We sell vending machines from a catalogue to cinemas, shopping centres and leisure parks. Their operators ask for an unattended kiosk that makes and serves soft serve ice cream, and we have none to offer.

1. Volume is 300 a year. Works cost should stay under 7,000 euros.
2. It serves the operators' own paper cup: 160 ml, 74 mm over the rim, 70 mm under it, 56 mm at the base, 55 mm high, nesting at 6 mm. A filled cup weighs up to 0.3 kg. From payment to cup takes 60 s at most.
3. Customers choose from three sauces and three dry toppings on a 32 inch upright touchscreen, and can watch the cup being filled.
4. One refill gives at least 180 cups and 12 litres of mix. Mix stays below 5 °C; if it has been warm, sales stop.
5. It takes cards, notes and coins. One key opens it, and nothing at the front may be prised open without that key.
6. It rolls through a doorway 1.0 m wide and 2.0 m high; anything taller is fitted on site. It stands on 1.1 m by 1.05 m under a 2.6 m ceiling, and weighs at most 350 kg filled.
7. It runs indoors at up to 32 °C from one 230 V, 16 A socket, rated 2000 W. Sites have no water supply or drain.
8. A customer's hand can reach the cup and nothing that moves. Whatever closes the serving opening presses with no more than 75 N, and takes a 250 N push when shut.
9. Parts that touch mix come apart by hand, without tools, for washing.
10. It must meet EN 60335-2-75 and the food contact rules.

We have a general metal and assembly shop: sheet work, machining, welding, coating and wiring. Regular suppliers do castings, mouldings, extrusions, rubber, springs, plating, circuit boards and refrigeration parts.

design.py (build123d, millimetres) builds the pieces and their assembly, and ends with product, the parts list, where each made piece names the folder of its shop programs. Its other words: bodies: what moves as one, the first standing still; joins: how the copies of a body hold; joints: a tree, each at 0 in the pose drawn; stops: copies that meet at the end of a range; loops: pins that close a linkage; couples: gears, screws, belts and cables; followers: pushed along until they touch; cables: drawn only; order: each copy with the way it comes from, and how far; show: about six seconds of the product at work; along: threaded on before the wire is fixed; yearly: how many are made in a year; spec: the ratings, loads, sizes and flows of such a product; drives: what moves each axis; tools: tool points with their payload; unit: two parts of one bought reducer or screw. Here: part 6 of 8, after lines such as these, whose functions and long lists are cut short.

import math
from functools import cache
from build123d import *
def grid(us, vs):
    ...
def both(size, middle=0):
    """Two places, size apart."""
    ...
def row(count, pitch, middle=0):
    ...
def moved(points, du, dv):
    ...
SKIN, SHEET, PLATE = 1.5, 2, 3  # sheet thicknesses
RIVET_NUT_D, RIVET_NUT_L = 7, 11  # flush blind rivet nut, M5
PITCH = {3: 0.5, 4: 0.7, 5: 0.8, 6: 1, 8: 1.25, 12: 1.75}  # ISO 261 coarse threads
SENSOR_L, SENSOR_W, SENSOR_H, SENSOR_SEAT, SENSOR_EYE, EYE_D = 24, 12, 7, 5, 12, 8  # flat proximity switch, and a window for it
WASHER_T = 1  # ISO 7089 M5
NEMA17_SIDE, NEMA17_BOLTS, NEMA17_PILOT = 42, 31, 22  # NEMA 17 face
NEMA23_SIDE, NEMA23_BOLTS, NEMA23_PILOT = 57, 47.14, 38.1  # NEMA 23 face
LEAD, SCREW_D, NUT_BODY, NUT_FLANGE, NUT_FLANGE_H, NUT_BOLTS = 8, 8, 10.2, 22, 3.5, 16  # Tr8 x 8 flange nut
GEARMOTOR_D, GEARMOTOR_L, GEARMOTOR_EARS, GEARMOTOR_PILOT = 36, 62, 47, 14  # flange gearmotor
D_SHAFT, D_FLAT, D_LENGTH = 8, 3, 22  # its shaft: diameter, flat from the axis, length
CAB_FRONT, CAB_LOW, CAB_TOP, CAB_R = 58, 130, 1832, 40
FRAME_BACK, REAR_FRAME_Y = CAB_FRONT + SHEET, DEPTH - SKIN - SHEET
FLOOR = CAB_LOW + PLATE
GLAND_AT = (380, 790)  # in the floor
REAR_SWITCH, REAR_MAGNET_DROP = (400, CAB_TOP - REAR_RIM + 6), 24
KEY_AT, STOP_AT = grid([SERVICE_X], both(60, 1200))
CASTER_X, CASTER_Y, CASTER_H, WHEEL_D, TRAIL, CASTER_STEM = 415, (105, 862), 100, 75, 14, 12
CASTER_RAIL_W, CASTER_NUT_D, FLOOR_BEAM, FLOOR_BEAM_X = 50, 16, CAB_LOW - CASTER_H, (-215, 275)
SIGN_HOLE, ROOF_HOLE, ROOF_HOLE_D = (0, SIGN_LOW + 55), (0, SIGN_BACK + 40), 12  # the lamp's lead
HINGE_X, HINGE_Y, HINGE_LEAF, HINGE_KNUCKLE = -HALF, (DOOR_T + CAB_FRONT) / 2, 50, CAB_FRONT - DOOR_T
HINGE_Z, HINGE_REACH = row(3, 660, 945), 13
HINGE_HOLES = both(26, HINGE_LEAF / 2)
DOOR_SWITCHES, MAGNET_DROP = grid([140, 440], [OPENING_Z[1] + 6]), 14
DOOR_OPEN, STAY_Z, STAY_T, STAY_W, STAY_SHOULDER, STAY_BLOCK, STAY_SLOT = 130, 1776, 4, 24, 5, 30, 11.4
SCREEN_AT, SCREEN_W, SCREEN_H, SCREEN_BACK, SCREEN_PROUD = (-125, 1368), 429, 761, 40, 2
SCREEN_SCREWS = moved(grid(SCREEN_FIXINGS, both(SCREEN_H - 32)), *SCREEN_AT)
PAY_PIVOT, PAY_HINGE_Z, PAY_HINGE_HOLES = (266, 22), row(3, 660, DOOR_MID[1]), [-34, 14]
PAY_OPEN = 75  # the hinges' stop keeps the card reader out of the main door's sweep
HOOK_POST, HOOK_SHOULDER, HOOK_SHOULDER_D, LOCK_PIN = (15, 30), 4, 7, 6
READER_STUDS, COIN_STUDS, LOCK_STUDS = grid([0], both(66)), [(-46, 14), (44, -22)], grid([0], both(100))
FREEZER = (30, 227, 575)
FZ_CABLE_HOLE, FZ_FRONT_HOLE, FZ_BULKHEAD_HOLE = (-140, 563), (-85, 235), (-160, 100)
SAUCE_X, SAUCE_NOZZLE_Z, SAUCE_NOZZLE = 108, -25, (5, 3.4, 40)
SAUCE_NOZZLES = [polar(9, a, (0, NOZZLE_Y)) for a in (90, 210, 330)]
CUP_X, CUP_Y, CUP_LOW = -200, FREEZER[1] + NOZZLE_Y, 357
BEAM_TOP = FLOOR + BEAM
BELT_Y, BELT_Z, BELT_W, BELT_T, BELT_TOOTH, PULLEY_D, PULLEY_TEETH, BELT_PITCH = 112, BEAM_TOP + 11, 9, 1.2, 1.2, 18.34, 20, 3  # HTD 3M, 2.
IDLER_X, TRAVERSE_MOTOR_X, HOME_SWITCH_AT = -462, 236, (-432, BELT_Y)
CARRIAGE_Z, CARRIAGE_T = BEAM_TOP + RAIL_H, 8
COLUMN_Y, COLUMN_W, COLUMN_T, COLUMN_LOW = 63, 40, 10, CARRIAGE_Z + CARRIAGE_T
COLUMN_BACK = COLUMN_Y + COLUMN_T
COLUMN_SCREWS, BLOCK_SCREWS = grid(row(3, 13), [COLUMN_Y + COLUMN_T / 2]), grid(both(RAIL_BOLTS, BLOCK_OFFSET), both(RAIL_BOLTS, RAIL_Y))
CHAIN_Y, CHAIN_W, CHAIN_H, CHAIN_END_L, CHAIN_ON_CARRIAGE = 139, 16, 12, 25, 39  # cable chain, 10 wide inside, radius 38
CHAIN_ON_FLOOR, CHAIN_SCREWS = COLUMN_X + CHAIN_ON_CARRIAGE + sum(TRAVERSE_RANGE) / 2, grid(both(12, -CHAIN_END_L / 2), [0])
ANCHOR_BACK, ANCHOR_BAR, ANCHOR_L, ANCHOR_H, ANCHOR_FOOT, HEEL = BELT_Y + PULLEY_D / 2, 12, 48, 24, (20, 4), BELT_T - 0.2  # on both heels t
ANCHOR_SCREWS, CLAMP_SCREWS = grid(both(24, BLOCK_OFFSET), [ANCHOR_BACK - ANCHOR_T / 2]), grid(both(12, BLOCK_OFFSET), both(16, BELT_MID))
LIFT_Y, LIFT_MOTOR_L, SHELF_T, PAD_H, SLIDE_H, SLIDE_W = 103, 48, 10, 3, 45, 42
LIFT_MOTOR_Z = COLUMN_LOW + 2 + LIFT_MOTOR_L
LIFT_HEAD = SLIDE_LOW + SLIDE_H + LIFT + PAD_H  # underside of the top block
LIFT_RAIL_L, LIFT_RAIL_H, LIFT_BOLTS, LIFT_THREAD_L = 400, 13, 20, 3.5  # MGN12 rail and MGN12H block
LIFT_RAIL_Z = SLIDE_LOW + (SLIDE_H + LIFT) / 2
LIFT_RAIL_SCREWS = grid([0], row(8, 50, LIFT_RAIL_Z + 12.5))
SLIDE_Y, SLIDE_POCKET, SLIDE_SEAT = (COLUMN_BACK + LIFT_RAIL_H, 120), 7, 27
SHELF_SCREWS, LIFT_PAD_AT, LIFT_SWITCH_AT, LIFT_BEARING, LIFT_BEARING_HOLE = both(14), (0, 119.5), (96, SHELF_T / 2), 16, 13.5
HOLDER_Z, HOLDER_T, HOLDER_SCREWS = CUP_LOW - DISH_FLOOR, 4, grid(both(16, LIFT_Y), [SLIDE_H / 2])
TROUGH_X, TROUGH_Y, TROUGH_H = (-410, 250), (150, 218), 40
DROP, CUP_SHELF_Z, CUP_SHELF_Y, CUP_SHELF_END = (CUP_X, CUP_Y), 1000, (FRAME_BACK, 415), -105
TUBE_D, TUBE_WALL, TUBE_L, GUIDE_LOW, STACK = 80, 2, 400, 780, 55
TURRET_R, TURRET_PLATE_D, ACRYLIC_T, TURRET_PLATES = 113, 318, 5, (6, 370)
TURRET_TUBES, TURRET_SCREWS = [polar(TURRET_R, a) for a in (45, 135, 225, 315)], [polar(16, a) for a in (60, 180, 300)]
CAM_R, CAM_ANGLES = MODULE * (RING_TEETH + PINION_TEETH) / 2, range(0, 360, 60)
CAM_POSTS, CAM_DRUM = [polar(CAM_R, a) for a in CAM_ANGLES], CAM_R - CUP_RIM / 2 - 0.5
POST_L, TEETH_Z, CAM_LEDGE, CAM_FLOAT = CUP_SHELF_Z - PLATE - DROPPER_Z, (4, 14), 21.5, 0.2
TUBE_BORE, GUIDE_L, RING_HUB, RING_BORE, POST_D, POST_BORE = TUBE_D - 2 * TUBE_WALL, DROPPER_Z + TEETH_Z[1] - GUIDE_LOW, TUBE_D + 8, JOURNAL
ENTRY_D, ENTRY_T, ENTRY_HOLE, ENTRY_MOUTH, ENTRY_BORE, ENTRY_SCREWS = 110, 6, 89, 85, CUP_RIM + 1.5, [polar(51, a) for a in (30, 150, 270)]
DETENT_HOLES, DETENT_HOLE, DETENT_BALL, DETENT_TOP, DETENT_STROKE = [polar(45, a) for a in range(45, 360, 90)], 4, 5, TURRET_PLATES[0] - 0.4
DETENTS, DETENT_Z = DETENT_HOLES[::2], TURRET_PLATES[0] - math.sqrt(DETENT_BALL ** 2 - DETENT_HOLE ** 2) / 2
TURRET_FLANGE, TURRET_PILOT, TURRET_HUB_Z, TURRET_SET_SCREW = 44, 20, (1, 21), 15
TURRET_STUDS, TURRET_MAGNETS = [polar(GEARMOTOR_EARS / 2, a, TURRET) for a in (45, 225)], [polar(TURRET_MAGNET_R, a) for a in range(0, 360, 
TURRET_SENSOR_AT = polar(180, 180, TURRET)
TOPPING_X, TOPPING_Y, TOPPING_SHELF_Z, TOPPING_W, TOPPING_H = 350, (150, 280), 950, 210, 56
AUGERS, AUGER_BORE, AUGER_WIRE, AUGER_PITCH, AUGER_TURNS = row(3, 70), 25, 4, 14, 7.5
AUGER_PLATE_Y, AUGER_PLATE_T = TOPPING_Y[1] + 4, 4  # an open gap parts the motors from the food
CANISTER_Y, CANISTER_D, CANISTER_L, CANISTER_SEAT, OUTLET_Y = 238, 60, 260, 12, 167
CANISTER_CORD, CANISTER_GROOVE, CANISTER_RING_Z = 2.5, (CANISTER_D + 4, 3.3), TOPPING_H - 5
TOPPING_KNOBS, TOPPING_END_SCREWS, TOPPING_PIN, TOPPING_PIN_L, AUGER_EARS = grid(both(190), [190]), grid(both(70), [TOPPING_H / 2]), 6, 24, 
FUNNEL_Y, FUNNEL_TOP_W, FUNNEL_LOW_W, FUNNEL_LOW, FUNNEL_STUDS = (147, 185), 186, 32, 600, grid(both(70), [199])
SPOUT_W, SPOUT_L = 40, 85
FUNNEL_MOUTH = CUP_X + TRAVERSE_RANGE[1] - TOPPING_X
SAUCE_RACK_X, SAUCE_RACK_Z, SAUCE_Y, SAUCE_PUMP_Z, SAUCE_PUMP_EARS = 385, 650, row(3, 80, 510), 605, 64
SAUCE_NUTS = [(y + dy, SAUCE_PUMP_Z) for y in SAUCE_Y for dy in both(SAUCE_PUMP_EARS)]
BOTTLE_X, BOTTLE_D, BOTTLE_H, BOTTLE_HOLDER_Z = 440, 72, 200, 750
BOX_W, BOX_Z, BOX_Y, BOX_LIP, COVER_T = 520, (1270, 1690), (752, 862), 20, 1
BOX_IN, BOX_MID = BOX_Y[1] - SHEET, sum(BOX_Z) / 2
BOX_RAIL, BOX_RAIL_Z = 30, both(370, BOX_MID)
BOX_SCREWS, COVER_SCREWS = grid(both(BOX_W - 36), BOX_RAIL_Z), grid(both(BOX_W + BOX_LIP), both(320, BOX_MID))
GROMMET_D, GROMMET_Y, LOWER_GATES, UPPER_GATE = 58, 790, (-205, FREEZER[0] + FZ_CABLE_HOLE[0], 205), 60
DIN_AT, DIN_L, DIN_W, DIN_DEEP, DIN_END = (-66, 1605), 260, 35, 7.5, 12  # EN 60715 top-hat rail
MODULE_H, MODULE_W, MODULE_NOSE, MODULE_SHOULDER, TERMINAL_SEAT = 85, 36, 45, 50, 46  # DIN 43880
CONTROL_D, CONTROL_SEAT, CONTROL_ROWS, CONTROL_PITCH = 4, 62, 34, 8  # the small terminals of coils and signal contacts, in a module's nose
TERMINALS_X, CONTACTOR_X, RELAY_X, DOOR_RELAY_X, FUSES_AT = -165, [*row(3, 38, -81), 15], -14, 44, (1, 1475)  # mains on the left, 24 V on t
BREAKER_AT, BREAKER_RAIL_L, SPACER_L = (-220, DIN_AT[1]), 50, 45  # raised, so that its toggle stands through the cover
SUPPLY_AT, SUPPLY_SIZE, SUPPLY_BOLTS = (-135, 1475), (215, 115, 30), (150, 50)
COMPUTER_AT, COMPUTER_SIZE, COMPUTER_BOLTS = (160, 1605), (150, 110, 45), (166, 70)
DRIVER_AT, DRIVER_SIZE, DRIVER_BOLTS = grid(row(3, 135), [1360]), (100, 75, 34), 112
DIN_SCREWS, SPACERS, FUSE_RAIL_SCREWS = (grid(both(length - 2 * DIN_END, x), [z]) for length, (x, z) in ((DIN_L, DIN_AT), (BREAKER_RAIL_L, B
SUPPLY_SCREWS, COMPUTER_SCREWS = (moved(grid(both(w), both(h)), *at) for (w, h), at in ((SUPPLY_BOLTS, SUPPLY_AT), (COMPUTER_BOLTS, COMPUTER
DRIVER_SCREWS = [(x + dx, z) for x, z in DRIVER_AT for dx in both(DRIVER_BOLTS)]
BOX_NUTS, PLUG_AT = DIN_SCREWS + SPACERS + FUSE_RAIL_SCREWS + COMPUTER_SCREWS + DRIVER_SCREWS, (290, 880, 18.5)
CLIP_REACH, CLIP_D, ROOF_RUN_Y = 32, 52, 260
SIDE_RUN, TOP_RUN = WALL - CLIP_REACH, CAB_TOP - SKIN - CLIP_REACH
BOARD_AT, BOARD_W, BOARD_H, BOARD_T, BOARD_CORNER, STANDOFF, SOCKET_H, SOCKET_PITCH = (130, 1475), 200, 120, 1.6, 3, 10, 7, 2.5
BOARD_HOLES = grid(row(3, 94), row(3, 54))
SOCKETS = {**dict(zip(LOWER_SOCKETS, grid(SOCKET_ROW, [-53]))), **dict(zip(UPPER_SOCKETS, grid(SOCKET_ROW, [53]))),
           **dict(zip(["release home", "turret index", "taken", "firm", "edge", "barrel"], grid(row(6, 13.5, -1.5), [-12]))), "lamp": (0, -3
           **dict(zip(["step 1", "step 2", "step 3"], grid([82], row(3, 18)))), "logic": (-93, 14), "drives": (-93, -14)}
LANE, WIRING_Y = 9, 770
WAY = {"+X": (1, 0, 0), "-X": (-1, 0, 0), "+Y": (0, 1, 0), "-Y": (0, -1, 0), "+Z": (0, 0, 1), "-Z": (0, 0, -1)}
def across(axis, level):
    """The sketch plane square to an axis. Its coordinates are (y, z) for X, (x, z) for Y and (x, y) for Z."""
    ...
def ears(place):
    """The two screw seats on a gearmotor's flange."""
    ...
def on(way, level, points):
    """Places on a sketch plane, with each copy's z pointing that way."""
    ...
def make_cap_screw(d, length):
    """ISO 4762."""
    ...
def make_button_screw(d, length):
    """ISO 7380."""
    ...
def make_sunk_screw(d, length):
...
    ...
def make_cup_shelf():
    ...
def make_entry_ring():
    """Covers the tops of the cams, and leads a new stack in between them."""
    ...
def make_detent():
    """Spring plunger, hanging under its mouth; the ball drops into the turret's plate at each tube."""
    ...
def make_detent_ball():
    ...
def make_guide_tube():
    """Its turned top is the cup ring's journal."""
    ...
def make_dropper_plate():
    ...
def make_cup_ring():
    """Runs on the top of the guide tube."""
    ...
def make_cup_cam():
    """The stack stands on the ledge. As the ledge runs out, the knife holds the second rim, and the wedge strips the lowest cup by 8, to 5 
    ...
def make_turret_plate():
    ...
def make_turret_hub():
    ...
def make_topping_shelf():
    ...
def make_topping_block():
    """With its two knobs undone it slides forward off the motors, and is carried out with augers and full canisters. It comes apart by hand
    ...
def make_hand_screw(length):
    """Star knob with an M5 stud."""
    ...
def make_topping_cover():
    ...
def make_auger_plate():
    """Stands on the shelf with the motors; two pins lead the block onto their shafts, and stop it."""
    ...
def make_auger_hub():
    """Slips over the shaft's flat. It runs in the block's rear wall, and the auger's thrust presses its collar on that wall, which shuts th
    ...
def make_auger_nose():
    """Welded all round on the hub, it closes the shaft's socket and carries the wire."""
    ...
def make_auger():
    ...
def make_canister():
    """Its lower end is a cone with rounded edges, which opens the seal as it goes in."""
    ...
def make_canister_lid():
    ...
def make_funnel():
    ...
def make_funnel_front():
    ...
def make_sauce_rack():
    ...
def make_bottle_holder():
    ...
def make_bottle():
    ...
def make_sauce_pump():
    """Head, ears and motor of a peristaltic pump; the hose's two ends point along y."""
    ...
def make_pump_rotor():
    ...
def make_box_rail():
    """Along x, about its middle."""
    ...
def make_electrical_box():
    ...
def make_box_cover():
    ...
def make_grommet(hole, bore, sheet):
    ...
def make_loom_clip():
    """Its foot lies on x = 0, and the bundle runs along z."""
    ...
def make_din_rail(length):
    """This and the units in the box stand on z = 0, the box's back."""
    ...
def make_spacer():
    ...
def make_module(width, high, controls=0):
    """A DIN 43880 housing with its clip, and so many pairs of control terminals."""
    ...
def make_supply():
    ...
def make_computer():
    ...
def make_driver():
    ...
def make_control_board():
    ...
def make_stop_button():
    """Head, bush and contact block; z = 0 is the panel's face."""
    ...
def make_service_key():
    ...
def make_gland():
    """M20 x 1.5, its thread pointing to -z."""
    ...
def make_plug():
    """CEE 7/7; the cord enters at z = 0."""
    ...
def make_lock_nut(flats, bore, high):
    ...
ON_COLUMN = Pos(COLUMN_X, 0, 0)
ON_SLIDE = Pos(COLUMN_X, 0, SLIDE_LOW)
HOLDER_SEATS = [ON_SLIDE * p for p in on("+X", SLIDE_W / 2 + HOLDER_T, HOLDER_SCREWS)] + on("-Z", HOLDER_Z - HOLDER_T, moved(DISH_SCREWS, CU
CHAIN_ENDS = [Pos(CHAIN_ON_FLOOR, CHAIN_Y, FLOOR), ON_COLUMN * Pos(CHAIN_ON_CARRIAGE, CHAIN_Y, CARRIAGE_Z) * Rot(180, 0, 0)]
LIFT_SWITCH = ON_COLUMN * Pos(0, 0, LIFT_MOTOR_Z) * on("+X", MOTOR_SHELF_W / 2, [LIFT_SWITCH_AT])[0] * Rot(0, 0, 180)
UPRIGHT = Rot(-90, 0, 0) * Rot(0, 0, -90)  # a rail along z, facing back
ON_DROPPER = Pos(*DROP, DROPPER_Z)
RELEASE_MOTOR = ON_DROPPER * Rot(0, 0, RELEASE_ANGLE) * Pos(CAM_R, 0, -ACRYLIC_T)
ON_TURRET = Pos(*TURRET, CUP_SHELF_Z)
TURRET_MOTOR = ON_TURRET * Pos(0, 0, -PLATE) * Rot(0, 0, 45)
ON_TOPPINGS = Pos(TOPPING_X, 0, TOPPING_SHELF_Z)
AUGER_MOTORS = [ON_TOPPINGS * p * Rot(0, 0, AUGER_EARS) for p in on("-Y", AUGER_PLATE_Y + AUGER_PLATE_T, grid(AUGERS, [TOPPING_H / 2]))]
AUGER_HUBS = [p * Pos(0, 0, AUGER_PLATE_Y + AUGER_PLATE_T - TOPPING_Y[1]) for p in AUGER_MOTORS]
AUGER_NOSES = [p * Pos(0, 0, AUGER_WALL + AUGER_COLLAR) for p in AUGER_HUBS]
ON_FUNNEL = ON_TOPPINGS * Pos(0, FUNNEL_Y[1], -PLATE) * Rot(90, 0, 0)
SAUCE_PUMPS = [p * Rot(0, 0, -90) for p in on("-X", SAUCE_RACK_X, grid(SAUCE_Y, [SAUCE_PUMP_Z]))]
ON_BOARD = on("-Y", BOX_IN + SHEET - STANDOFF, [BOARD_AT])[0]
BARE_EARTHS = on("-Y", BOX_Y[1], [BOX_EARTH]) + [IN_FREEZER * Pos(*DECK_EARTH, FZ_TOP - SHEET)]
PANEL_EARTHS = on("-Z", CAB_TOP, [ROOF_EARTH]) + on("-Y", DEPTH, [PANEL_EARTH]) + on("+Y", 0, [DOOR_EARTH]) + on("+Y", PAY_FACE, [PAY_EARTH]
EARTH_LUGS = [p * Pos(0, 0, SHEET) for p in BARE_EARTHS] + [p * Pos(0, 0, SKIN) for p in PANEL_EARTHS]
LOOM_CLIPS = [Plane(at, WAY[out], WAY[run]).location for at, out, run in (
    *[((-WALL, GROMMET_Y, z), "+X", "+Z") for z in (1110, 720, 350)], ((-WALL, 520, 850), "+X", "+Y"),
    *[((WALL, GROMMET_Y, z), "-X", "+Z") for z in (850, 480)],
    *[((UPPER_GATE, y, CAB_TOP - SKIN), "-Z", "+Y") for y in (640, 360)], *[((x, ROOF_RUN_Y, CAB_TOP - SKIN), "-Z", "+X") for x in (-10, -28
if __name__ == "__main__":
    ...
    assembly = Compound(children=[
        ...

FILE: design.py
        *[p * make_cap_screw(4, 8) for p in on("+Z", BEAM_TOP + PLATE, grid(both(NEMA23_BOLTS, TRAVERSE_MOTOR_X), both(NEMA23_BOLTS, BELT_Y)))],  # Traverse motor screw
        Pos(TRAVERSE_MOTOR_X, BELT_Y, BELT_Z) * make_pulley(),  # Pulley-1
        Pos(TRAVERSE_MOTOR_X + 8.7, BELT_Y, BELT_Z - 4.5) * Rot(0, 90, 0) * make_set_screw(3, 6),  # Pulley set screw-1
        Pos(IDLER_X, BELT_Y, BELT_Z) * make_idler(),  # Idler-1
        Pos(IDLER_X, BELT_Y, BELT_Z) * make_idler_sleeve(),  # Idler sleeve-1
        Pos(IDLER_X, BELT_Y, BELT_Z + BELT_W + 3) * make_button_screw(5, 30),  # Idler screw-1
        Pos(0, 0, BELT_Z) * make_belt(),  # Belt-1
        Pos(*HOME_SWITCH_AT, BEAM_TOP) * make_sensor(),  # Traverse switch-1
        Pos(*HOME_SWITCH_AT, BEAM_TOP + SENSOR_SEAT) * make_button_screw(3, 10),  # Sensor screw-4
        ON_COLUMN * Pos(0, 0, CARRIAGE_Z) * make_carriage(),  # Carriage-1
        *[ON_COLUMN * p * make_cap_screw(4, 12) for p in on("+Z", COLUMN_LOW, BLOCK_SCREWS)],  # Carriage screw
        *[p * make_chain_end() for p in CHAIN_ENDS],  # Chain end
        *[p * make_sunk_screw(3, 8) for p in [end * q for end in CHAIN_ENDS for q in on("+Z", 2.5, CHAIN_SCREWS)] + on("+Z", CUP_SHELF_Z, moved(ENTRY_SCREWS, *DROP))],  # Sunk screw
        ON_COLUMN * make_belt_anchor(),  # Belt anchor-1
        *[ON_COLUMN * p * make_cap_screw(4, 16) for p in on("+Z", COLUMN_LOW, ANCHOR_SCREWS)],  # Anchor screw
        ON_COLUMN * Pos(0, ANCHOR_BACK + HEEL, 0) * make_belt_clamp(),  # Belt clamp-1
        *[ON_COLUMN * p * make_cap_screw(3, 12) for p in on("+Y", ANCHOR_BACK + HEEL + PLATE, CLAMP_SCREWS)],  # Clamp screw
        # Cup carrier: lift
        ON_COLUMN * make_column(),  # Column-1
        *[ON_COLUMN * p * make_cap_screw(5, 20) for p in on("-Z", CARRIAGE_Z, COLUMN_SCREWS)],  # Column screw
        ON_COLUMN * Pos(0, 0, LIFT_MOTOR_Z) * make_motor_shelf(),  # Motor shelf-1
        ON_COLUMN * Pos(0, 0, LIFT_HEAD) * make_top_block(),  # Top block-1
        *[ON_COLUMN * p * make_sunk_screw(4, 20) for p in on("-Y", COLUMN_Y, grid(SHELF_SCREWS, [LIFT_MOTOR_Z + SHELF_T / 2]))],  # Column end screw
        *[ON_COLUMN * p * make_sunk_screw(4, 20) for p in on("-Y", COLUMN_Y, grid(SHELF_SCREWS, [LIFT_HEAD + SHELF_T / 2]))],  # Column end screw
        *[ON_COLUMN * p * make_pad() for p in on("-Z", LIFT_MOTOR_Z + SHELF_T, [LIFT_PAD_AT]) + on("+Z", LIFT_HEAD, [LIFT_PAD_AT])],  # Lift pad
        ON_COLUMN * Pos(0, COLUMN_BACK, LIFT_RAIL_Z) * UPRIGHT * make_profile_rail(12, 8, LIFT_RAIL_L, row(16, 25), 3.5, 6, 4.5),  # Lift rail-1
        ON_SLIDE * Pos(0, COLUMN_BACK, SLIDE_H / 2) * UPRIGHT * make_rail_block(12, 8, 27, LIFT_RAIL_H, SLIDE_H, LIFT_BOLTS, 3, LIFT_THREAD_L),  # Lift block-1
        *[ON_COLUMN * p * make_cap_screw(3, 10) for p in on("+Y", COLUMN_BACK + 3.5, LIFT_RAIL_SCREWS)],  # Lift rail screw
        ON_COLUMN * Pos(0, LIFT_Y, LIFT_MOTOR_Z) * make_stepper(NEMA17_SIDE, LIFT_MOTOR_L, NEMA17_BOLTS, 3, NEMA17_PILOT, SCREW_D),  # Lift motor-1
        ON_COLUMN * Pos(0, LIFT_Y, LIFT_MOTOR_Z) * make_lead_screw(LIFT_MOTOR_L, LIFT_HEAD + SHELF_T + 1 - LIFT_MOTOR_Z),  # Lift lead screw-1
        *[ON_COLUMN * p * make_button_screw(3, 14) for p in on("+Z", LIFT_MOTOR_Z + SHELF_T, grid(both(NEMA17_BOLTS), both(NEMA17_BOLTS, LIFT_Y)))],  # Lift motor screw
        ON_COLUMN * Pos(0, LIFT_Y, LIFT_HEAD + SHELF_T - 5) * make_tube(LIFT_BEARING, 11, 5),  # Lift bearing outer-1
        ON_COLUMN * Pos(0, LIFT_Y, LIFT_HEAD + SHELF_T - 5) * make_tube(10.6, SCREW_D, 5),  # Lift bearing inner-1
        LIFT_SWITCH * make_sensor(),  # Lift switch-1
        LIFT_SWITCH * Pos(0, 0, SENSOR_SEAT) * make_button_screw(3, 10),  # Sensor screw-5
        ON_SLIDE * make_lift_slide(),  # Lift slide-1
        *[ON_SLIDE * p * make_cap_screw(3, 30) for p in on("+Y", SLIDE_Y[0] + SLIDE_SEAT, grid(both(LIFT_BOLTS), both(LIFT_BOLTS, SLIDE_H / 2)))],  # Slide screw
        ON_SLIDE * Pos(0, LIFT_Y, SLIDE_H - SLIDE_POCKET) * Rot(180, 0, 90) * make_lead_nut(),  # Lift nut-1
        *[ON_SLIDE * p * make_cap_screw(3, 10) for p in on("+Z", SLIDE_H - SLIDE_POCKET + NUT_FLANGE_H, grid([0], both(NUT_BOLTS, LIFT_Y)))],  # Lead nut screw
        ON_SLIDE * make_cup_holder(),  # Cup holder-1
        *[p * make_cap_screw(4, 12) for p in HOLDER_SEATS],  # Holder screw
        Pos(CUP_X, CUP_Y, HOLDER_Z) * make_cup_seat(),  # Cup seat-1
        Pos(CUP_X, CUP_Y, CUP_LOW) * make_cups(1),  # Cup-1
        Pos(0, 0, FLOOR) * make_drip_trough(),  # Drip trough-1
        *[Pos(x, 0, FLOOR) * make_trough_end() for x in (TROUGH_X[0] - SKIN, TROUGH_X[1])],  # Trough end
        # Cup dropper
        Pos(0, 0, CUP_SHELF_Z) * make_cup_shelf(),  # Cup shelf-1
        ON_DROPPER * make_dropper_plate(),  # Dropper plate-1

        Pos(*DROP, GUIDE_LOW) * make_guide_tube(),  # Guide tube-1
        ON_DROPPER * Pos(0, 0, POST_L) * make_entry_ring(),  # Entry ring-1
        ON_DROPPER * make_cup_ring(),  # Cup ring-1
        *[ON_DROPPER * Rot(0, 0, a) * Pos(CAM_R, 0, 0) * make_cup_cam() for a in CAM_ANGLES],  # Cup cam
        *[ON_DROPPER * p * make_tube(POST_D, POST_BORE, POST_L) for p in on("+Z", 0, CAM_POSTS)],  # Cam post
        *[ON_DROPPER * p * make_stud(5, 50) for p in on("-Z", POST_L + PLATE, CAM_POSTS)],  # Post stud
        *[ON_DROPPER * p * make_washer() for p in on("-Z", -ACRYLIC_T, CAM_POSTS)],  # Post washer
        *[ON_DROPPER * p * make_nut(5, True) for p in on("-Z", -ACRYLIC_T - WASHER_T, CAM_POSTS)],  # Post nut
        RELEASE_MOTOR * Rot(0, 0, 90) * make_gearmotor(),  # Release motor-1
        RELEASE_MOTOR * make_gearmotor_shaft(),  # Release shaft-1
        RELEASE_MOTOR * Pos(0, 0, 7) * make_pinion(),  # Release pinion-1
        *[p * make_cap_screw(4, 12) for p in ears(RELEASE_MOTOR * Rot(0, 0, 90))],  # Release motor screw
        *[RELEASE_MOTOR * p * make_nut(4) for p in on("+Z", ACRYLIC_T, grid([0], both(GEARMOTOR_EARS)))],  # Release motor nut
        # Cup magazine
        TURRET_MOTOR * make_gearmotor(),  # Turret motor-1
        TURRET_MOTOR * Rot(0, 0, -45) * make_gearmotor_shaft(),  # Turret shaft-1
        *[p * make_stud(4, 12) for p in on("-Z", CUP_SHELF_Z, TURRET_STUDS)],  # Turret motor stud
        *[p * make_nut(4, True) for p in ears(TURRET_MOTOR)],  # Turret motor nut
        Pos(*TURRET_SENSOR_AT, CUP_SHELF_Z) * make_sensor(),  # Turret sensor-1
        Pos(*TURRET_SENSOR_AT, CUP_SHELF_Z + SENSOR_SEAT) * make_button_screw(3, 8),  # Short sensor screw-3
        *[ON_TURRET * p * make_turret_magnet() for p in on("-Z", TURRET_PLATES[0], TURRET_MAGNETS)],  # Turret magnet
        *[ON_TURRET * p * make_detent() for p in on("+Z", DETENT_TOP, DETENTS)],  # Detent
        *[ON_TURRET * p * make_detent_ball() for p in on("+Z", DETENT_Z, DETENTS)],  # Detent ball
        *[ON_TURRET * p * make_lock_nut(13, 8, 4) for p in on("+Z", 0, DETENTS) + on("-Z", -PLATE, DETENTS)],  # Detent nut
        ON_TURRET * make_turret_hub(),  # Turret hub-1
        ON_TURRET * Pos(D_FLAT + 8, 0, TURRET_SET_SCREW) * Rot(0, 90, 0) * make_set_screw(4, 8),  # Turret set screw-1
        *[ON_TURRET * Pos(0, 0, z) * make_turret_plate() for z in TURRET_PLATES],  # Turret plate
        *[ON_TURRET * p * make_button_screw(4, 10) for p in on("+Z", TURRET_PLATES[0] + ACRYLIC_T, TURRET_SCREWS)],  # Turret screw
        *[ON_TURRET * p * make_tube(TUBE_D, TUBE_BORE, TUBE_L) for p in on("+Z", 2, TURRET_TUBES)],  # Cup tube
        *[ON_TURRET * p * make_cups(STACK) for p in on("+Z", 0, TURRET_TUBES[:3])],  # Cup stack
        # Toppings
        ON_TOPPINGS * make_topping_shelf(),  # Topping shelf-1
        ON_TOPPINGS * make_topping_block(),  # Topping block-1
        *[ON_TOPPINGS * p * make_hand_screw(65) for p in on("+Z", TOPPING_H, TOPPING_KNOBS)],  # Topping knob
        *[ON_TOPPINGS * p * make_clinch_nut(5) for p in on("-Z", -PLATE, TOPPING_KNOBS)],  # Bracket nut
        *[ON_TOPPINGS * p * make_stud(5, 15) for p in on("-Z", 0, FUNNEL_STUDS)],  # Cabinet stud
        ON_TOPPINGS * Pos(0, TOPPING_Y[0], 0) * make_topping_cover(),  # Topping cover-1
        *[ON_TOPPINGS * p * make_thumb_screw(16) for p in on("-Y", TOPPING_Y[0] - PLATE, TOPPING_END_SCREWS)],  # Topping cover screw
        ON_TOPPINGS * Pos(0, AUGER_PLATE_Y, 0) * make_auger_plate(),  # Auger plate-1
        *[ON_TOPPINGS * p * make_pin(TOPPING_PIN, TOPPING_PIN_L) for p in on("-Y", AUGER_PLATE_Y + AUGER_PLATE_T, TOPPING_END_SCREWS)],  # Topping pin
        *[p * make_gearmotor() for p in AUGER_MOTORS],  # Auger motor
        *[p * make_gearmotor_shaft() for p in AUGER_MOTORS],  # Auger shaft
        *[q * make_cap_screw(4, 8) for p in AUGER_MOTORS for q in ears(p)],  # Gearmotor screw
        *[p * make_auger_hub() for p in AUGER_HUBS],  # Auger hub
        *[p * make_auger_nose() for p in AUGER_NOSES],  # Auger nose
        *[p * Pos(0, 0, AUGER_WIRE / 2 + 1) * make_auger() for p in AUGER_NOSES],  # Auger
        *[ON_TOPPINGS * p * make_canister() for p in on("+Z", TOPPING_H - CANISTER_SEAT, grid(AUGERS, [CANISTER_Y]))],  # Canister
        *[ON_TOPPINGS * p * make_canister_lid() for p in on("+Z", TOPPING_H - CANISTER_SEAT + CANISTER_L, grid(AUGERS, [CANISTER_Y]))],  # Canister lid
        *[ON_TOPPINGS * p * make_o_ring(CANISTER_D - 0.5, CANISTER_CORD) for p in on("+Z", CANISTER_RING_Z, grid(AUGERS, [CANISTER_Y]))],  # Canister seal
        ON_FUNNEL * make_funnel(),  # Funnel-1
        ON_FUNNEL * Pos(0, 0, FUNNEL_Y[1] - FUNNEL_Y[0] - SKIN) * make_funnel_front(),  # Funnel front-1
        Pos(TOPPING_X + FUNNEL_MOUTH, sum(FUNNEL_Y) / 2, FUNNEL_LOW - SPOUT_L / 2) * Rot(0, 90, 0) * make_box_section(SPOUT_W, SPOUT_W, SKIN, SPOUT_L),  # Funnel spout-1
        *[ON_TOPPINGS * p * make_knurled_nut() for p in on("-Z", -PLATE - SKIN, FUNNEL_STUDS)],  # Knurled nut
        # Sauces
        Location() * make_sauce_rack(),  # Sauce rack-1
        *[p * make_clinch_nut(4) for p in on("+X", SAUCE_RACK_X + SHEET, SAUCE_NUTS)],  # Sauce rack nut
        Pos(0, 0, BOTTLE_HOLDER_Z) * make_bottle_holder(),  # Bottle holder-1
        *[Pos(BOTTLE_X, y, SAUCE_RACK_Z) * make_bottle() for y in SAUCE_Y],  # Sauce bottle
        *[p * make_sauce_pump() for p in SAUCE_PUMPS],  # Sauce pump
        *[p * make_pump_rotor() for p in SAUCE_PUMPS],  # Sauce pump rotor
        *[p * Pos(x, 0, 3) * make_button_screw(4, 8) for p in SAUCE_PUMPS for x in both(SAUCE_PUMP_EARS)],  # Sauce pump screw
        # Electrics
        *[Pos(0, BOX_Y[1] + BOX_RAIL / 2, z) * make_box_rail() for z in BOX_RAIL_Z],  # Box rail
        Location() * make_electrical_box(),  # Electrical box-1
        *[p * make_clinch_nut(4) for p in on("+Y", BOX_Y[1], BOX_NUTS) + on("+Y", BOX_Y[0] + SHEET, COVER_SCREWS)],  # Box nut
        *[p * make_rivet_nut() for p in on("-Y", BOX_Y[1], BOX_SCREWS)],  # Box rail nut
        *[p * make_button_screw(5, 16) for p in on("-Y", BOX_IN, BOX_SCREWS)],  # Box screw
        *[p * make_grommet(GROMMET_D, GROMMET_D - 8, SHEET) for p in on("+Z", BOX_Z[0], grid(LOWER_GATES, [GROMMET_Y])) + on("-Z", BOX_Z[1], [(UPPER_GATE, GROMMET_Y)])],  # Grommet
        Pos(*ROOF_HOLE, CAB_TOP - SKIN) * make_grommet(ROOF_HOLE_D, 3, SKIN),  # Roof grommet-1
        *[p * make_loom_clip() for p in LOOM_CLIPS],  # Loom clip
        Pos(0, BOX_Y[0], 0) * make_box_cover(),  # Box cover-1
        *[p * make_button_screw(4, 6) for p in on("-Y", BOX_Y[0] - COVER_T, COVER_SCREWS)],  # Cover screw
        *[p * make_stop_button() for p in on("-Y", CAB_FRONT, [STOP_AT])],  # Stop button
        *[p * make_service_key() for p in on("-Y", CAB_FRONT, [KEY_AT])],  # Service key
        *[p * make_lock_nut(27, 22, 5) for p in on("+Y", FRAME_BACK, [STOP_AT, KEY_AT])],  # Stop button nut
        *[p * make_din_rail(DIN_L) for p in on("-Y", BOX_IN, [DIN_AT])],  # DIN rail
        *[p * make_button_screw(4, 6) for p in on("-Y", BOX_IN - 1, DIN_SCREWS + FUSE_RAIL_SCREWS)],  # DIN rail screw
        *[p * make_spacer() for p in on("-Y", BOX_IN, SPACERS)],  # Spacer
        *[p * make_din_rail(BREAKER_RAIL_L) for p in on("-Y", BOX_IN - SPACER_L, [BREAKER_AT]) + on("-Y", BOX_IN, [FUSES_AT])],  # Breaker rail
        *[p * make_button_screw(4, 6) for p in on("-Y", BOX_IN - SPACER_L - 1, SPACERS)],  # DIN rail screw
        *[p * make_module(MODULE_W, 68) for p in on("-Y", BOX_IN - SPACER_L, [BREAKER_AT])],  # Breaker
        *[p * make_module(3 * MODULE_W // 2, 54) for p in on("-Y", BOX_IN, [(TERMINALS_X, DIN_AT[1])])],  # Terminal block
        *[p * make_module(MODULE_W, 54) for p in on("-Y", BOX_IN, [FUSES_AT])],  # Fuse block
        *[p * make_module(MODULE_W // 2, 66, 2) for p in on("-Y", BOX_IN, [(DOOR_RELAY_X, DIN_AT[1])])],  # Door relay
        *[p * make_module(MODULE_W, 66, 1) for p in on("-Y", BOX_IN, grid(CONTACTOR_X, [DIN_AT[1]]))],  # Contactor
        *[p * make_module(MODULE_W // 2, 66, 1) for p in on("-Y", BOX_IN, [(RELAY_X, DIN_AT[1])])],  # Current relay
        *[p * make_supply() for p in on("-Y", BOX_IN, [SUPPLY_AT])],  # Power supply
        *[p * make_button_screw(4, 6) for p in on("+Y", BOX_Y[1], SUPPLY_SCREWS)],  # Unit screw
        *[p * make_computer() for p in on("-Y", BOX_IN, [COMPUTER_AT])],  # Computer
        *[p * make_driver() for p in on("-Y", BOX_IN, DRIVER_AT[::2])],  # Stepper driver
        *[p * make_driver() for p in on("-Y", BOX_IN, DRIVER_AT[1:2])],  # Hatch driver
        *[p * make_button_screw(4, 6) for p in on("-Y", BOX_IN - SHEET, COMPUTER_SCREWS + DRIVER_SCREWS)],  # Unit screw
        ON_BOARD * make_control_board(),  # Control board-1
        *[ON_BOARD * p * make_tube(4.2, 3, STANDOFF) for p in on("+Z", -STANDOFF, BOARD_HOLES)],  # Standoff
        *[ON_BOARD * p * make_button_screw(3, 6) for p in on("+Z", BOARD_T, BOARD_HOLES)],  # Board screw
        *[p * make_stud(5, 10) for p in BARE_EARTHS],  # Earth stud
        *[p * make_stud(5, 10) for p in PANEL_EARTHS],  # Panel earth stud
        *[p * make_tube(10, 5.3, 0.8) for p in EARTH_LUGS],  # Earth lug
        *[p * Pos(0, 0, 0.8) * make_nut(5, True) for p in EARTH_LUGS],  # Earth nut
        *[p * make_gland() for p in on("-Z", CAB_LOW, [GLAND_AT])],  # Gland
        *[p * make_lock_nut(26, 20, 5) for p in on("+Z", FLOOR, [GLAND_AT])],  # Gland nut
        Pos(*PLUG_AT) * Rot(90, 0, 0) * make_plug(),  # Mains plug-1
    ])


def every(name, count, after=0):
    return [f"{name}-{after + k + 1}" for k in range(count)]


def made(folder, material, finish, **more):
    return {"folder": folder, "material": material, "finish": finish, **more}


def bought(name, finish, material, grams, **more):
    return {"bought": name, "finish": finish, "material": material, "grams": grams, **more}


def threads(d, way, level, points, length, male=False):
    """Threads that start on a sketch plane and run that way."""
    starts = [across(way[1], level).from_local_coords(p) for p in points]
    return [{"male": male, "d": d, "pitch": PITCH[d], "from": list(s), "to": list(s + Vector(WAY[way]) * length)} for s in starts]


def a2(standard):
    """A stainless standard part."""
    return {"bought": standard, "finish": BRUSHED, "material": STAINLESS}


def thumb_screw(length):
    return bought(f"knurled thumb screw M5x{length} DIN 464", BRUSHED, STAINLESS, 16, threads=threads(5, "-Z", 0, [(0, 0)], length, True))


def shoulder_screw(d, shoulder, grams):
    return bought(f"shoulder screw M{d}x{shoulder} DIN 923", "zinc steel", "bolt steel 23MnB4", grams, threads=threads(d, "-Z", 0, [(0, 0)], {5: 7, 8: 11}[d], True))


def rivet_nut():
    return bought("flush blind rivet nut M5", "zinc steel", "mild steel S235", 1.6, threads=threads(5, "-Z", 0, [(0, 0)], RIVET_NUT_L))


def stud(size):
    """Pressed in before the powder coat."""
    return {"bought": f"STUD {size}", "finish": PINK}


def for_stainless(standard):
    """A clinch nut or stud of the hardened stainless kind, for sheet up to 92 HRB."""
    return {"bought": standard, "finish": BRUSHED, "material": "stainless steel 17-4PH"}


def stepper_threads(bolts, d):
    return threads(d, "-Z", 0, grid(both(bolts), both(bolts)), 1.6 * d)


def gearmotor(name, rating):
    """The two parts of one gearmotor."""
    unit = f"geared DC motor 36 mm 24 V, {rating}"
    return {f"{name} motor": bought(unit, "zinc steel", STEEL, 300), f"{name} shaft": bought(unit, BRUSHED, STAINLESS, 30)}


def joined(how, base, copies):
    return [[copy, base, how] for copy in copies]


def put(copies, way=None, travel=60, **more):
    return {"put": copies, **({"from": WAY.get(way, way), "travel": travel} if way else {}), **more}


def group(name, *steps):
    return {"group": name, "steps": list(steps)}


def hinge(name, parent, at, way, **more):
    return {"name": name, "type": "hinge", "on": parent, "moves": name, "at": list(at), "axis": WAY[way], **more}


def slide(name, parent, at, way, travel, **more):
    return {"name": name, "type": "slide", "on": parent, "moves": name, "at": list(at), "axis": WAY.get(way, way), "range": travel, **more}


STEEL, GALVANISED, STAINLESS, ALUMINIUM, ACETAL = "steel DC01", "galvanised steel DX51D", "stainless steel 304", "aluminium 6061-T6", "acetal (POM)"
PINK, PALE_PINK, BRUSHED, WHITE, BLACK = "#f7c9e0 paint", "#fbdcea plastic", "stainless steel", "white plastic", "black plastic"
PHOTO_SENSOR = bought("diffuse photoelectric switch 24 V NPN, flat", "dark grey plastic", "PBT-GF30", 8)
SENSOR = bought("inductive proximity switch 24 V NPN, flat", "dark grey plastic", "PBT-GF30", 8)


CASTER = "twin-wheel swivel caster 75 mm with brake, 100 high, M12 stem, 120 kg"


HINGE, PAY_HINGE, SPOON_HINGE = "flag hinge 100 x 22", f"concealed weld-on pin hinge with riveted pin and {PAY_OPEN} degree stop", "self-closing spring hinge 60 mm with stop"
LATCH, LOCK, MONITOR = "quarter-turn wing latch with detent and ramped steel cam", "flush handle lock, quarter turn with detent, ramped steel cam and rod pin", "32 inch open-frame touch monitor 24 V 45 W with speakers"
READER, COIN_INLET = "card reader, MDB, 24 V 5 W", "coin inlet with return lever"
GASKET = "self-adhesive EPDM lip seal 10 x 10, 20 N a metre at 8"
DETENT = "spring plunger M8 x 16 with acetal ball, 10 to 15 N"
HATCH_DRIVE = "NEMA 17 lead screw stepper 24 V 0.5 A, 0.16 N m, Tr8x8 x 248, with nut and power-off brake 0.4 N m"


BEATER_DRIVE = "worm reducer 050, 7.5:1, hollow shaft 25, flange FC, with four-pole motor 230 V 750 W and thermal cut-out"
PUSH_ROD = "fail-safe linear actuator 24 V 1.5 A, 300 N, 25 mm, three-wire, with limit switches; its own 1 F store drives it out when signal or supply drops"
PANEL, FAN = "freezer controller with 7 inch touch panel, 24 V 6 W, RS-485", "axial fan 250 mm with guard and motor 230 V 60 W"


TRAVERSE_GUIDE, LIFT_GUIDE = "linear guide HGR15 x 610 with block HGH15CA", "linear guide MGN12 x 400 with block MGN12H"
TRAVERSE_MOTOR, IDLER = "NEMA 23 stepper 24 V 2.8 A, 1.2 N m", "toothed idler HTD 3M, 20 teeth, on sealed bearings"
LIFT_DRIVE = "NEMA 17 lead screw stepper 24 V 1.7 A, 0.5 N m, Tr8x8 x 422, with nut"


SAUCE_PUMP = "peristaltic pump with geared DC motor 24 V 0.5 A, 100 rpm"


def fine_thread(d, pitch, start, end, male=False):
    return [{"male": male, "d": d, "pitch": pitch, "from": [0, 0, start], "to": [0, 0, end]}]


def rounded(body, corners, radius):
    """Points and headings along a run of straights and bends."""
    corners = [Vector(c) for c in corners]
    legs = [b - a for a, b in zip(corners, corners[1:])]
    points = [(corners[0], legs[0])]
    for corner, before, after in zip(corners[1:], legs, legs[1:]):
        reach = radius * math.tan(math.radians(before.get_angle(after)) / 2)
        if reach > 1:
            points += [(corner - before.normalized() * reach, before), (corner + after.normalized() * reach, after)]
    return [[body, [round(v, 1) for v in p], [round(v, 3) for v in way.normalized()]] for p, way in points + [(corners[-1], legs[-1])]]


def cable(d, corners, *onward, finish="black rubber", body="cabinet"):
    """A run on one body and, each after a free loop, runs on the bodies that onward names."""
    runs = [(body, corners), *zip(onward[::2], onward[1::2])]
    return {"d": d, "finish": finish, "through": [point for name, run in runs for point in rounded(name, run, 3.3 * d)]}


def forward(x, y, z):
    """From a terminal in the box out to the wiring space behind the cover."""
    return [(x, y, z), (x, WIRING_Y, z)]


def socket(name, pin=0):
    """From a socket's middle, or so many pins beside it."""
    return forward(*(ON_BOARD * Pos(*SOCKETS[name], BOARD_T + SOCKET_H) * Pos(pin * SOCKET_PITCH, 0)).position)


def terminal(x, side=-1):
    return forward(x, BOX_IN - TERMINAL_SEAT, DIN_AT[1] + side * (MODULE_H / 2 - 9))


def control(x, side=-1):
    """From a control terminal; a coil has A1 at the top and A2 at the bottom."""
    return forward(x, BOX_IN - CONTROL_SEAT, DIN_AT[1] + side * CONTROL_ROWS / 2)


def fuse(name):
    dx, side = {"in": (-9, -1), "logic": (9, -1), "drives": (9, 1), "lights": (-9, 1)}[name]
    return forward(FUSES_AT[0] + dx, BOX_IN - TERMINAL_SEAT, FUSES_AT[1] + side * (MODULE_H / 2 - 9))


def breaker(side):
    """Its leads come in at the bottom and go out at the top."""
    return [(BREAKER_AT[0], GROMMET_Y, BREAKER_AT[1] + side * (MODULE_H / 2 + lead)) for lead in (0, 30)]


def port(at, size, dx, dz):
    return forward(at[0] + dx, BOX_IN - size[2], at[1] + dz)


def loom(trunk, k):
    """The k-th of twelve places in a bundle."""
    return [Vector(p) + Vector(k % 4 - 1.5, k // 4 - 1, (k % 4 + k // 4) % 4 - 1.5) * LANE for p in trunk]


def in_freezer(*points):
    return [Vector(FREEZER) + Vector(p) for p in points]


def down_to(z, k):
    """Through the freezer's deck, down to its own height z."""
    x, y, _ = loom([(LOWER_GATES[1], GROMMET_Y, 0)], k)[0]
    return [(x, y, BOX_Z[0] + 45), (x, y, FREEZER[2] + z)]


def to_front(k, lane):
    """On through the bulkhead, under the hopper and up behind the freezer's front."""
    (x, z), (hole_x, hole_z) = moved([FZ_BULKHEAD_HOLE], 7 * lane - 10.5, 4)[0], moved([FZ_FRONT_HOLE], 5 * lane - 7.5, 0)[0]
    return down_to(z, k) + in_freezer((x, 420, z), (x, 9, z), (hole_x, 9, z + 70), (hole_x, 9, hole_z)), hole_x, hole_z


def front_cable(d, name, k, lane, *tail):
    run, x, z = to_front(k, lane)
    return cable(d, socket(name) + run + in_freezer((x, tail[0], z), *tail[1:]))


def door_cable(d, start, k, *tail, onward=(), **look):
    """Hangs in a loop beside the main door's hinge."""
    return cable(d, start + loom(ROOF_RUN + [(-425, ROOF_RUN_Y, TOP_RUN), (-425, 130, TOP_RUN), (-425, 130, 1650)], k), "main door", loom([(-425, 28, 1650), (-425, 28, 1720), (-365, 28, 1720)], k) + list(tail), *onward, **look)


def door_switch(k, side):
    x, z = DOOR_SWITCHES[k]
    return Vector(x + 14 * side, FRAME_BACK + 3, z)


def behind(at, dx):
    """From a contact of the stop button or the service key, straight back."""
    return [(at[0] + dx, CAB_FRONT + 38, at[1]), (at[0] + dx, CAB_FRONT + 60, at[1])]


def to_service_panel(k, at, dx):
    """Along the roof, and down behind the mullion."""
    return loom(ROOF_RUN + [(210, 120, TOP_RUN), (210, 120, at[1] + 40)], k) + behind(at, dx)[::-1]


def chain_runs(y):
    """Through the cable chain's bracket on the floor, and through the one under the carriage."""
    fixed, moving = ([(place.position.X + x, y, (place * Pos(0, 0, CHAIN_H / 2)).position.Z) for x in (0, 10)] for place in CHAIN_ENDS)
    return fixed, moving[::-1]


def carriage_cable(d, start, k, y, *tail):
    """Runs in the cable chain beside the beam."""
    fixed, moving = chain_runs(y)
    floor = [(-440, y, FLOOR + 42), (-390, y, fixed[0][2]), fixed[1]]
    return cable(d, start + loom(LEFT_RUN + [(-SIDE_RUN, GROMMET_Y, FLOOR + 42)], k) + floor, "traverse", [moving[0], (tail[0][0], y, moving[0][2]), *tail])


def sauce_tubes(k):
    inlet, outlet = sorted(((SAUCE_PUMPS[k] * Pos(x, 40, 15)).position for x in both(28)), key=lambda p: -p.Y)
    top, z = SAUCE_RACK_Z + BOTTLE_H, 690 - 8 * k
    nozzle = in_freezer((SAUCE_X + SAUCE_NOZZLES[k][0], SAUCE_NOZZLES[k][1], SAUCE_NOZZLE_Z + 18))[0]
    return [cable(6, [(BOTTLE_X, SAUCE_Y[k], top), (BOTTLE_X, SAUCE_Y[k], top + 40), (inlet.X, inlet.Y, top + 40), inlet], finish=HOSE),
            cable(6, [outlet, (outlet.X, outlet.Y, z), (300, outlet.Y, z), (300, 205, z), (180, 205, z - 50), (nozzle.X, nozzle.Y, z - 50), nozzle], finish=HOSE)]


HOSE, EARTH, GREY = "#f1eee6 plastic", "#7fb52b plastic", "light grey rubber"
LEFT_RUN = [(LOWER_GATES[0], GROMMET_Y, BOX_Z[0] + 45), (LOWER_GATES[0], GROMMET_Y, 1180), (-SIDE_RUN, GROMMET_Y, 1180)]
SHELF_RUN = LEFT_RUN + [(-SIDE_RUN, GROMMET_Y, 850), (-SIDE_RUN, 330, 850)]
RIGHT_RUN = [(LOWER_GATES[2], GROMMET_Y, BOX_Z[0] + 45), (LOWER_GATES[2], GROMMET_Y, 1180), (SIDE_RUN, GROMMET_Y, 1180)]
ROOF_RUN = [(UPPER_GATE, GROMMET_Y, BOX_Z[1] - 45), (UPPER_GATE, GROMMET_Y, TOP_RUN), (UPPER_GATE, ROOF_RUN_Y, TOP_RUN)]
COIL_END = wall_coil_route()[-1]
REAR_SWITCH_LEADS = [Vector(x, REAR_FRAME_Y - 3, REAR_SWITCH[1]) for x in both(28, REAR_SWITCH[0])]
UNDER_RAILS = [[0, -130, 0], [0, 0, -500], [0, 450, 0]]
STOP_BUTTON, GLAND = "emergency stop button 22 mm, two NC contacts, 24 V 3 A", "cable gland M20 x 1.5 with strain relief and lock nut"


product = {
    "name": "Soft serve vending kiosk",
    "yearly": 300,
    "pieces": {
        "Floor": made("floor", STEEL, PINK),
        "Floor nut": {"bought": "CLINCH M6"},
        "Side wall": made("side_wall", STEEL, PINK),
        "Roof": made("roof", STEEL, PINK),
        "Front frame": made("front_frame", STEEL, PINK),
        "Lock bar": made("lock_bar", "mild steel S235", PINK),
        "Keeper": made("keeper", "mild steel S235", PINK),
        "Stay block": made("stay_block", "mild steel S235", PINK),
        "Cabinet post": made("cabinet_post", "mild steel S235", PINK),
        "Rear frame": made("rear_frame", STEEL, PINK),
        "Rear panel": made("rear_panel", STEEL, PINK),
        "Frame nut": {"bought": "CLINCH M5"},
        "Rear panel screw": bought("security button screw M5x8, hexagon socket with pin", BRUSHED, STAINLESS, 2, threads=threads(5, "-Z", 0, [(0, 0)], 8, True)),
        **{f"{name} mesh": bought(f"insect screen {size}, 16 mesh, in a frame of magnet strip", "dark grey plastic", "PVC", grams)
           for name, size, grams in (("Vent", "260 x 304", 70), ("Upper", "680 x 73", 70))},
        "Duct seal": bought("self-adhesive foam strip 16 x 15", "black foam", "foam", 30),

        "Caster rail": made("caster_rail", "mild steel S235", "dark grey paint"),
        "Floor beam": made("floor_beam", "mild steel S235", "dark grey paint"),
        "Caster nut": bought("round coupling nut M12 x 30", "steel", "mild steel S235", 24, threads=threads(CASTER_STEM, "+Z", 0, [(0, 0)], FLOOR_BEAM)),
        "Caster": bought(CASTER, BLACK, "PA6-GF30", 260, threads=threads(CASTER_STEM, "+Z", 0, [(0, 0)], 20, True)),
        "Caster wheel": bought(CASTER, BLACK, "PA6", 190),
        "Sign face": made("sign_face", "acrylic", PALE_PINK),
        "Sign rim": made("sign_rim", "acrylic", WHITE),
        "Sign back": made("sign_back", "acrylic", WHITE),
        "Sign lamp": bought("LED bar 24 V 10 W, self-adhesive", WHITE, "aluminium 6063-T6", 110),
        "Sign bracket": made("sign_bracket", "mild steel S235", PINK),
        "Sign screw": bought("flanged button screw M5x35, ISO 7380-2", BRUSHED, STAINLESS, 6, threads=threads(5, "-Z", 0, [(0, 0)], 35, True)),
        "Cabinet stud": stud("M5x15"),
        "Sign nut": a2("ISO7040 M5"),
        "Door face": made("door_face", STEEL, PINK),
        "Door skirt": made("door_skirt", STEEL, "white paint"),
        "Door frame": made("door_frame", STEEL, "white paint"),
        "LED edge": bought("LED neon strip 24 V 40 W, 11 x 5, self-adhesive", "#9fe8e2 plastic", "silicone", 320),
        "Lead bush": bought("cable bush 3 x 6", "black rubber", "rubber EPDM", 0.2),
        "Hinge frame leaf": bought(HINGE, BRUSHED, STAINLESS, 55, threads=threads(5, "+Y", -2, grid([HINGE_REACH], [-z for z in HINGE_HOLES]), HINGE_KNUCKLE / 2 + 2)),
        "Hinge door leaf": bought(HINGE, BRUSHED, STAINLESS, 42),
        "Door gasket": bought(GASKET, "black rubber", "rubber EPDM", 170),
        "Stay lug": made("stay_lug", "mild steel S235", "white paint"),
        "Door stay": made("door_stay", STAINLESS, BRUSHED),
        "Stay screw": shoulder_screw(8, STAY_SHOULDER, 13),
        "Stay nut": a2("ISO4032 M8"),
        "Door leaf screw": a2("ISO10642 M5x10"),
        "Hinge screw": a2("ISO7380 M5x8"),
        "Latch body": bought(LATCH, "chrome", "zinc", 35),
        "Latch cam": bought(LATCH, "chrome", STAINLESS, 70),
        "Latch screw": a2("ISO7380 M4x8"),
        "Latch nut": {"bought": "CLINCH M4"},
        "Door switch": bought("reed door switch 24 V 0.5 A, closed by its magnet within 15 mm", BLACK, "PA6-GF30", 7),
        "Door switch stud": stud("M3x12"),
        "Door switch nut": a2("ISO4032 M3"),
        "Door magnet": {"bought": "MAGNET 10x3"},
        "Screen": bought(MONITOR, BLACK, STEEL, 8500, threads=threads(5, "-Y", SCREEN_BACK, moved(SCREEN_SCREWS, -SCREEN_AT[0], -SCREEN_AT[1]), 10)),
        "Screen glass": bought(MONITOR, "#fdf6fa plastic", "glass", 2050),
        "Screen seal": bought("silicone sealant bead", "black rubber", "silicone", 12),
        "Screen bracket": made("screen_bracket", GALVANISED, "zinc steel"),
        "Screen screw": a2("ISO7380 M5x10"),
        "Screen stud": stud("M5x10"),
        "Screen nut": a2("ISO4032 M5"),
        "Window gasket": made("window_gasket", "rubber EPDM", "light grey rubber"),
        "Window pane": made("window_pane", "acrylic", "clear"),
        "Window stud": stud("M5x15"),
        "Window washer": a2("ISO7089 M5"),
        "Window nut": a2("ISO7040 M5"),
        "Spoon flap": made("spoon_flap", STAINLESS, BRUSHED),
        "Spoon hinge": bought(SPOON_HINGE, BRUSHED, STAINLESS, 22),
        "Spoon hinge leaf": bought(SPOON_HINGE, BRUSHED, STAINLESS, 12),
        "Spoon box": made("spoon_box", STAINLESS, BRUSHED),
        "Door stud": stud("M4x10"),
        "Spoon box nut": a2("ISO4032 M4"),
        "Shutter": made("shutter", "aluminium 5052-H32", "#f3bfd8 paint"),
        "Safety edge": bought("miniature safety edge switch 4 x 7 x 152, 24 V, closes at 10 N, self-adhesive", "black rubber", "rubber EPDM", 5),
        "Shutter screw": a2("ISO10642 M3x12"),
        "Hatch slide": made("hatch_slide", ACETAL, WHITE),
        "Hatch bracket": made("hatch_bracket", STAINLESS, BRUSHED),
        "Hatch bracket nut": a2("ISO10511 M4"),
        "Shutter guide": made("shutter_guide", ACETAL, WHITE),
        "Hatch tunnel": made("hatch_tunnel", STAINLESS, BRUSHED),
        "Guide stud": stud("M4x20"),
        "Guide nut": a2("ISO10511 M4"),
        "Hatch rod": made("hatch_rod", STAINLESS, BRUSHED),
        "Hatch buffer": bought("rubber buffer ring 8 x 14 x 8", "black rubber", "rubber NBR", 1),
        "Hatch rod screw": a2("ISO4762 M4x10"),
        "Hatch motor": bought(HATCH_DRIVE, "black paint", STEEL, 450, threads=stepper_threads(NEMA17_BOLTS, 3)),
        "Hatch lead screw": bought(HATCH_DRIVE, BRUSHED, STAINLESS, 125),
        "Hatch nut": bought(HATCH_DRIVE, BLACK, ACETAL, 3),
        "Lead nut screw": a2("ISO4762 M3x10"),
        "Hatch motor screw": a2("ISO4762 M3x6"),
        "Hatch sensor": bought("fixed-focus photoelectric switch 24 V NPN, flat, range 1 to 5 mm", "dark grey plastic", "PBT-GF30", 8),
        "Sensor screw": a2("ISO7380 M3x10"),
        "Short sensor screw": a2("ISO7380 M3x8"),
        "Booth": made("booth", STEEL, PINK),
        "Booth floor": made("booth_floor", STEEL, PINK),
        "Booth drain": made("booth_drain", STAINLESS, PINK),
        "Waste can": bought("canister 5 litres with hose cap", WHITE, "HDPE", 190),
        "Booth grommet": bought("open grommet 96 x 100", "light grey rubber", "silicone", 7),
        "Sensor nut": for_stainless("CLINCH M3"),
        "Booth sensor": PHOTO_SENSOR,
        "Pay face": made("pay_face", STEEL, PINK),
        "Pay skirt": made("pay_skirt", STEEL, "white paint"),
        "Pay rib": made("pay_rib", STEEL, "white paint"),
        "Pay frame": made("pay_frame", STEEL, "white paint"),
        "Pay gasket": bought(GASKET, "black rubber", "rubber EPDM", 130),
        "Pay hinge": bought(PAY_HINGE, "steel", "mild steel S235", 90, threads=threads(5, "-Y", CAB_FRONT - PAY_PIVOT[1], grid([0], PAY_HINGE_HOLES), 6)),
        "Pay hinge leaf": bought(PAY_HINGE, "steel", "mild steel S235", 30),
        "Note acceptor": bought("note acceptor with stacker, MDB, 24 V 10 W", BLACK, "ABS", 1250),
        "Card reader": bought(READER, "#e3df3c plastic", "PC-ABS", 260, threads=threads(4, "+Y", 0, READER_STUDS, 10, True)),
        "Reader glass": bought(READER, BLACK, "glass", 13),
        "Coin plate": bought(COIN_INLET, BLACK, "ABS", 150, threads=threads(4, "+Y", 0, COIN_STUDS, 10, True)),
        "Coin bezel": bought(COIN_INLET, "chrome", "zinc", 30),
        "Coin lever": bought(COIN_INLET, "#e8772e plastic", "ABS", 5),
        "Coin changer": bought("coin changer, five tubes, MDB, 24 V 15 W", "dark grey plastic", "ABS", 2000),
        "Return cup": bought("coin return cup with change and cash chutes", BLACK, "ABS", 200),
        "Cash box": made("cash_box", GALVANISED, "zinc steel"),
        "Lock": bought(LOCK, "chrome", "zinc", 190, threads=threads(4, "+Y", 0, LOCK_STUDS, 10, True)),
        "Lock handle": bought(LOCK, "chrome", STAINLESS, 150),
        "Hook bar": made("hook_bar", GALVANISED, "zinc steel"),
        "Hook post": made("hook_post", "mild steel S235", "white paint"),
        "Hook screw": shoulder_screw(5, HOOK_SHOULDER, 4),
        "Pay unit nut": a2("ISO4032 M4"),
        "Cash box stud": bought("weld stud with collar 5 x 9", PINK, "mild steel S235", 1),
        "Freezer base": made("freezer_base", STAINLESS, BRUSHED),
        "Freezer foot screw": a2("ISO7380 M6x10"),
        "Freezer front": made("freezer_front", STAINLESS, BRUSHED),
        "Freezer front nut": for_stainless("CLINCH M4"),
        "Side nut": for_stainless("CLINCH M4"),
        "Front grommet": bought("open grommet 24 x 30", "black rubber", "rubber EPDM", 2),
        "Bulkhead grommet": bought("open grommet 44 x 50", "black rubber", "rubber EPDM", 4),
        "Deck grommet": bought("open grommet 58 x 64", "black rubber", "rubber EPDM", 5),
        "Freezer post": made("freezer_post", STAINLESS, BRUSHED),
        "Freezer deck": made("freezer_deck", STAINLESS, BRUSHED),
        "Bulkhead": made("bulkhead", STAINLESS, BRUSHED),
        "Freezer side": made("freezer_side", STAINLESS, BRUSHED),
        "Side screw": a2("ISO7380 M4x6"),
        "Hood": made("hood", STAINLESS, BRUSHED),
        "Hood screw": a2("ISO7380 M4x6"),
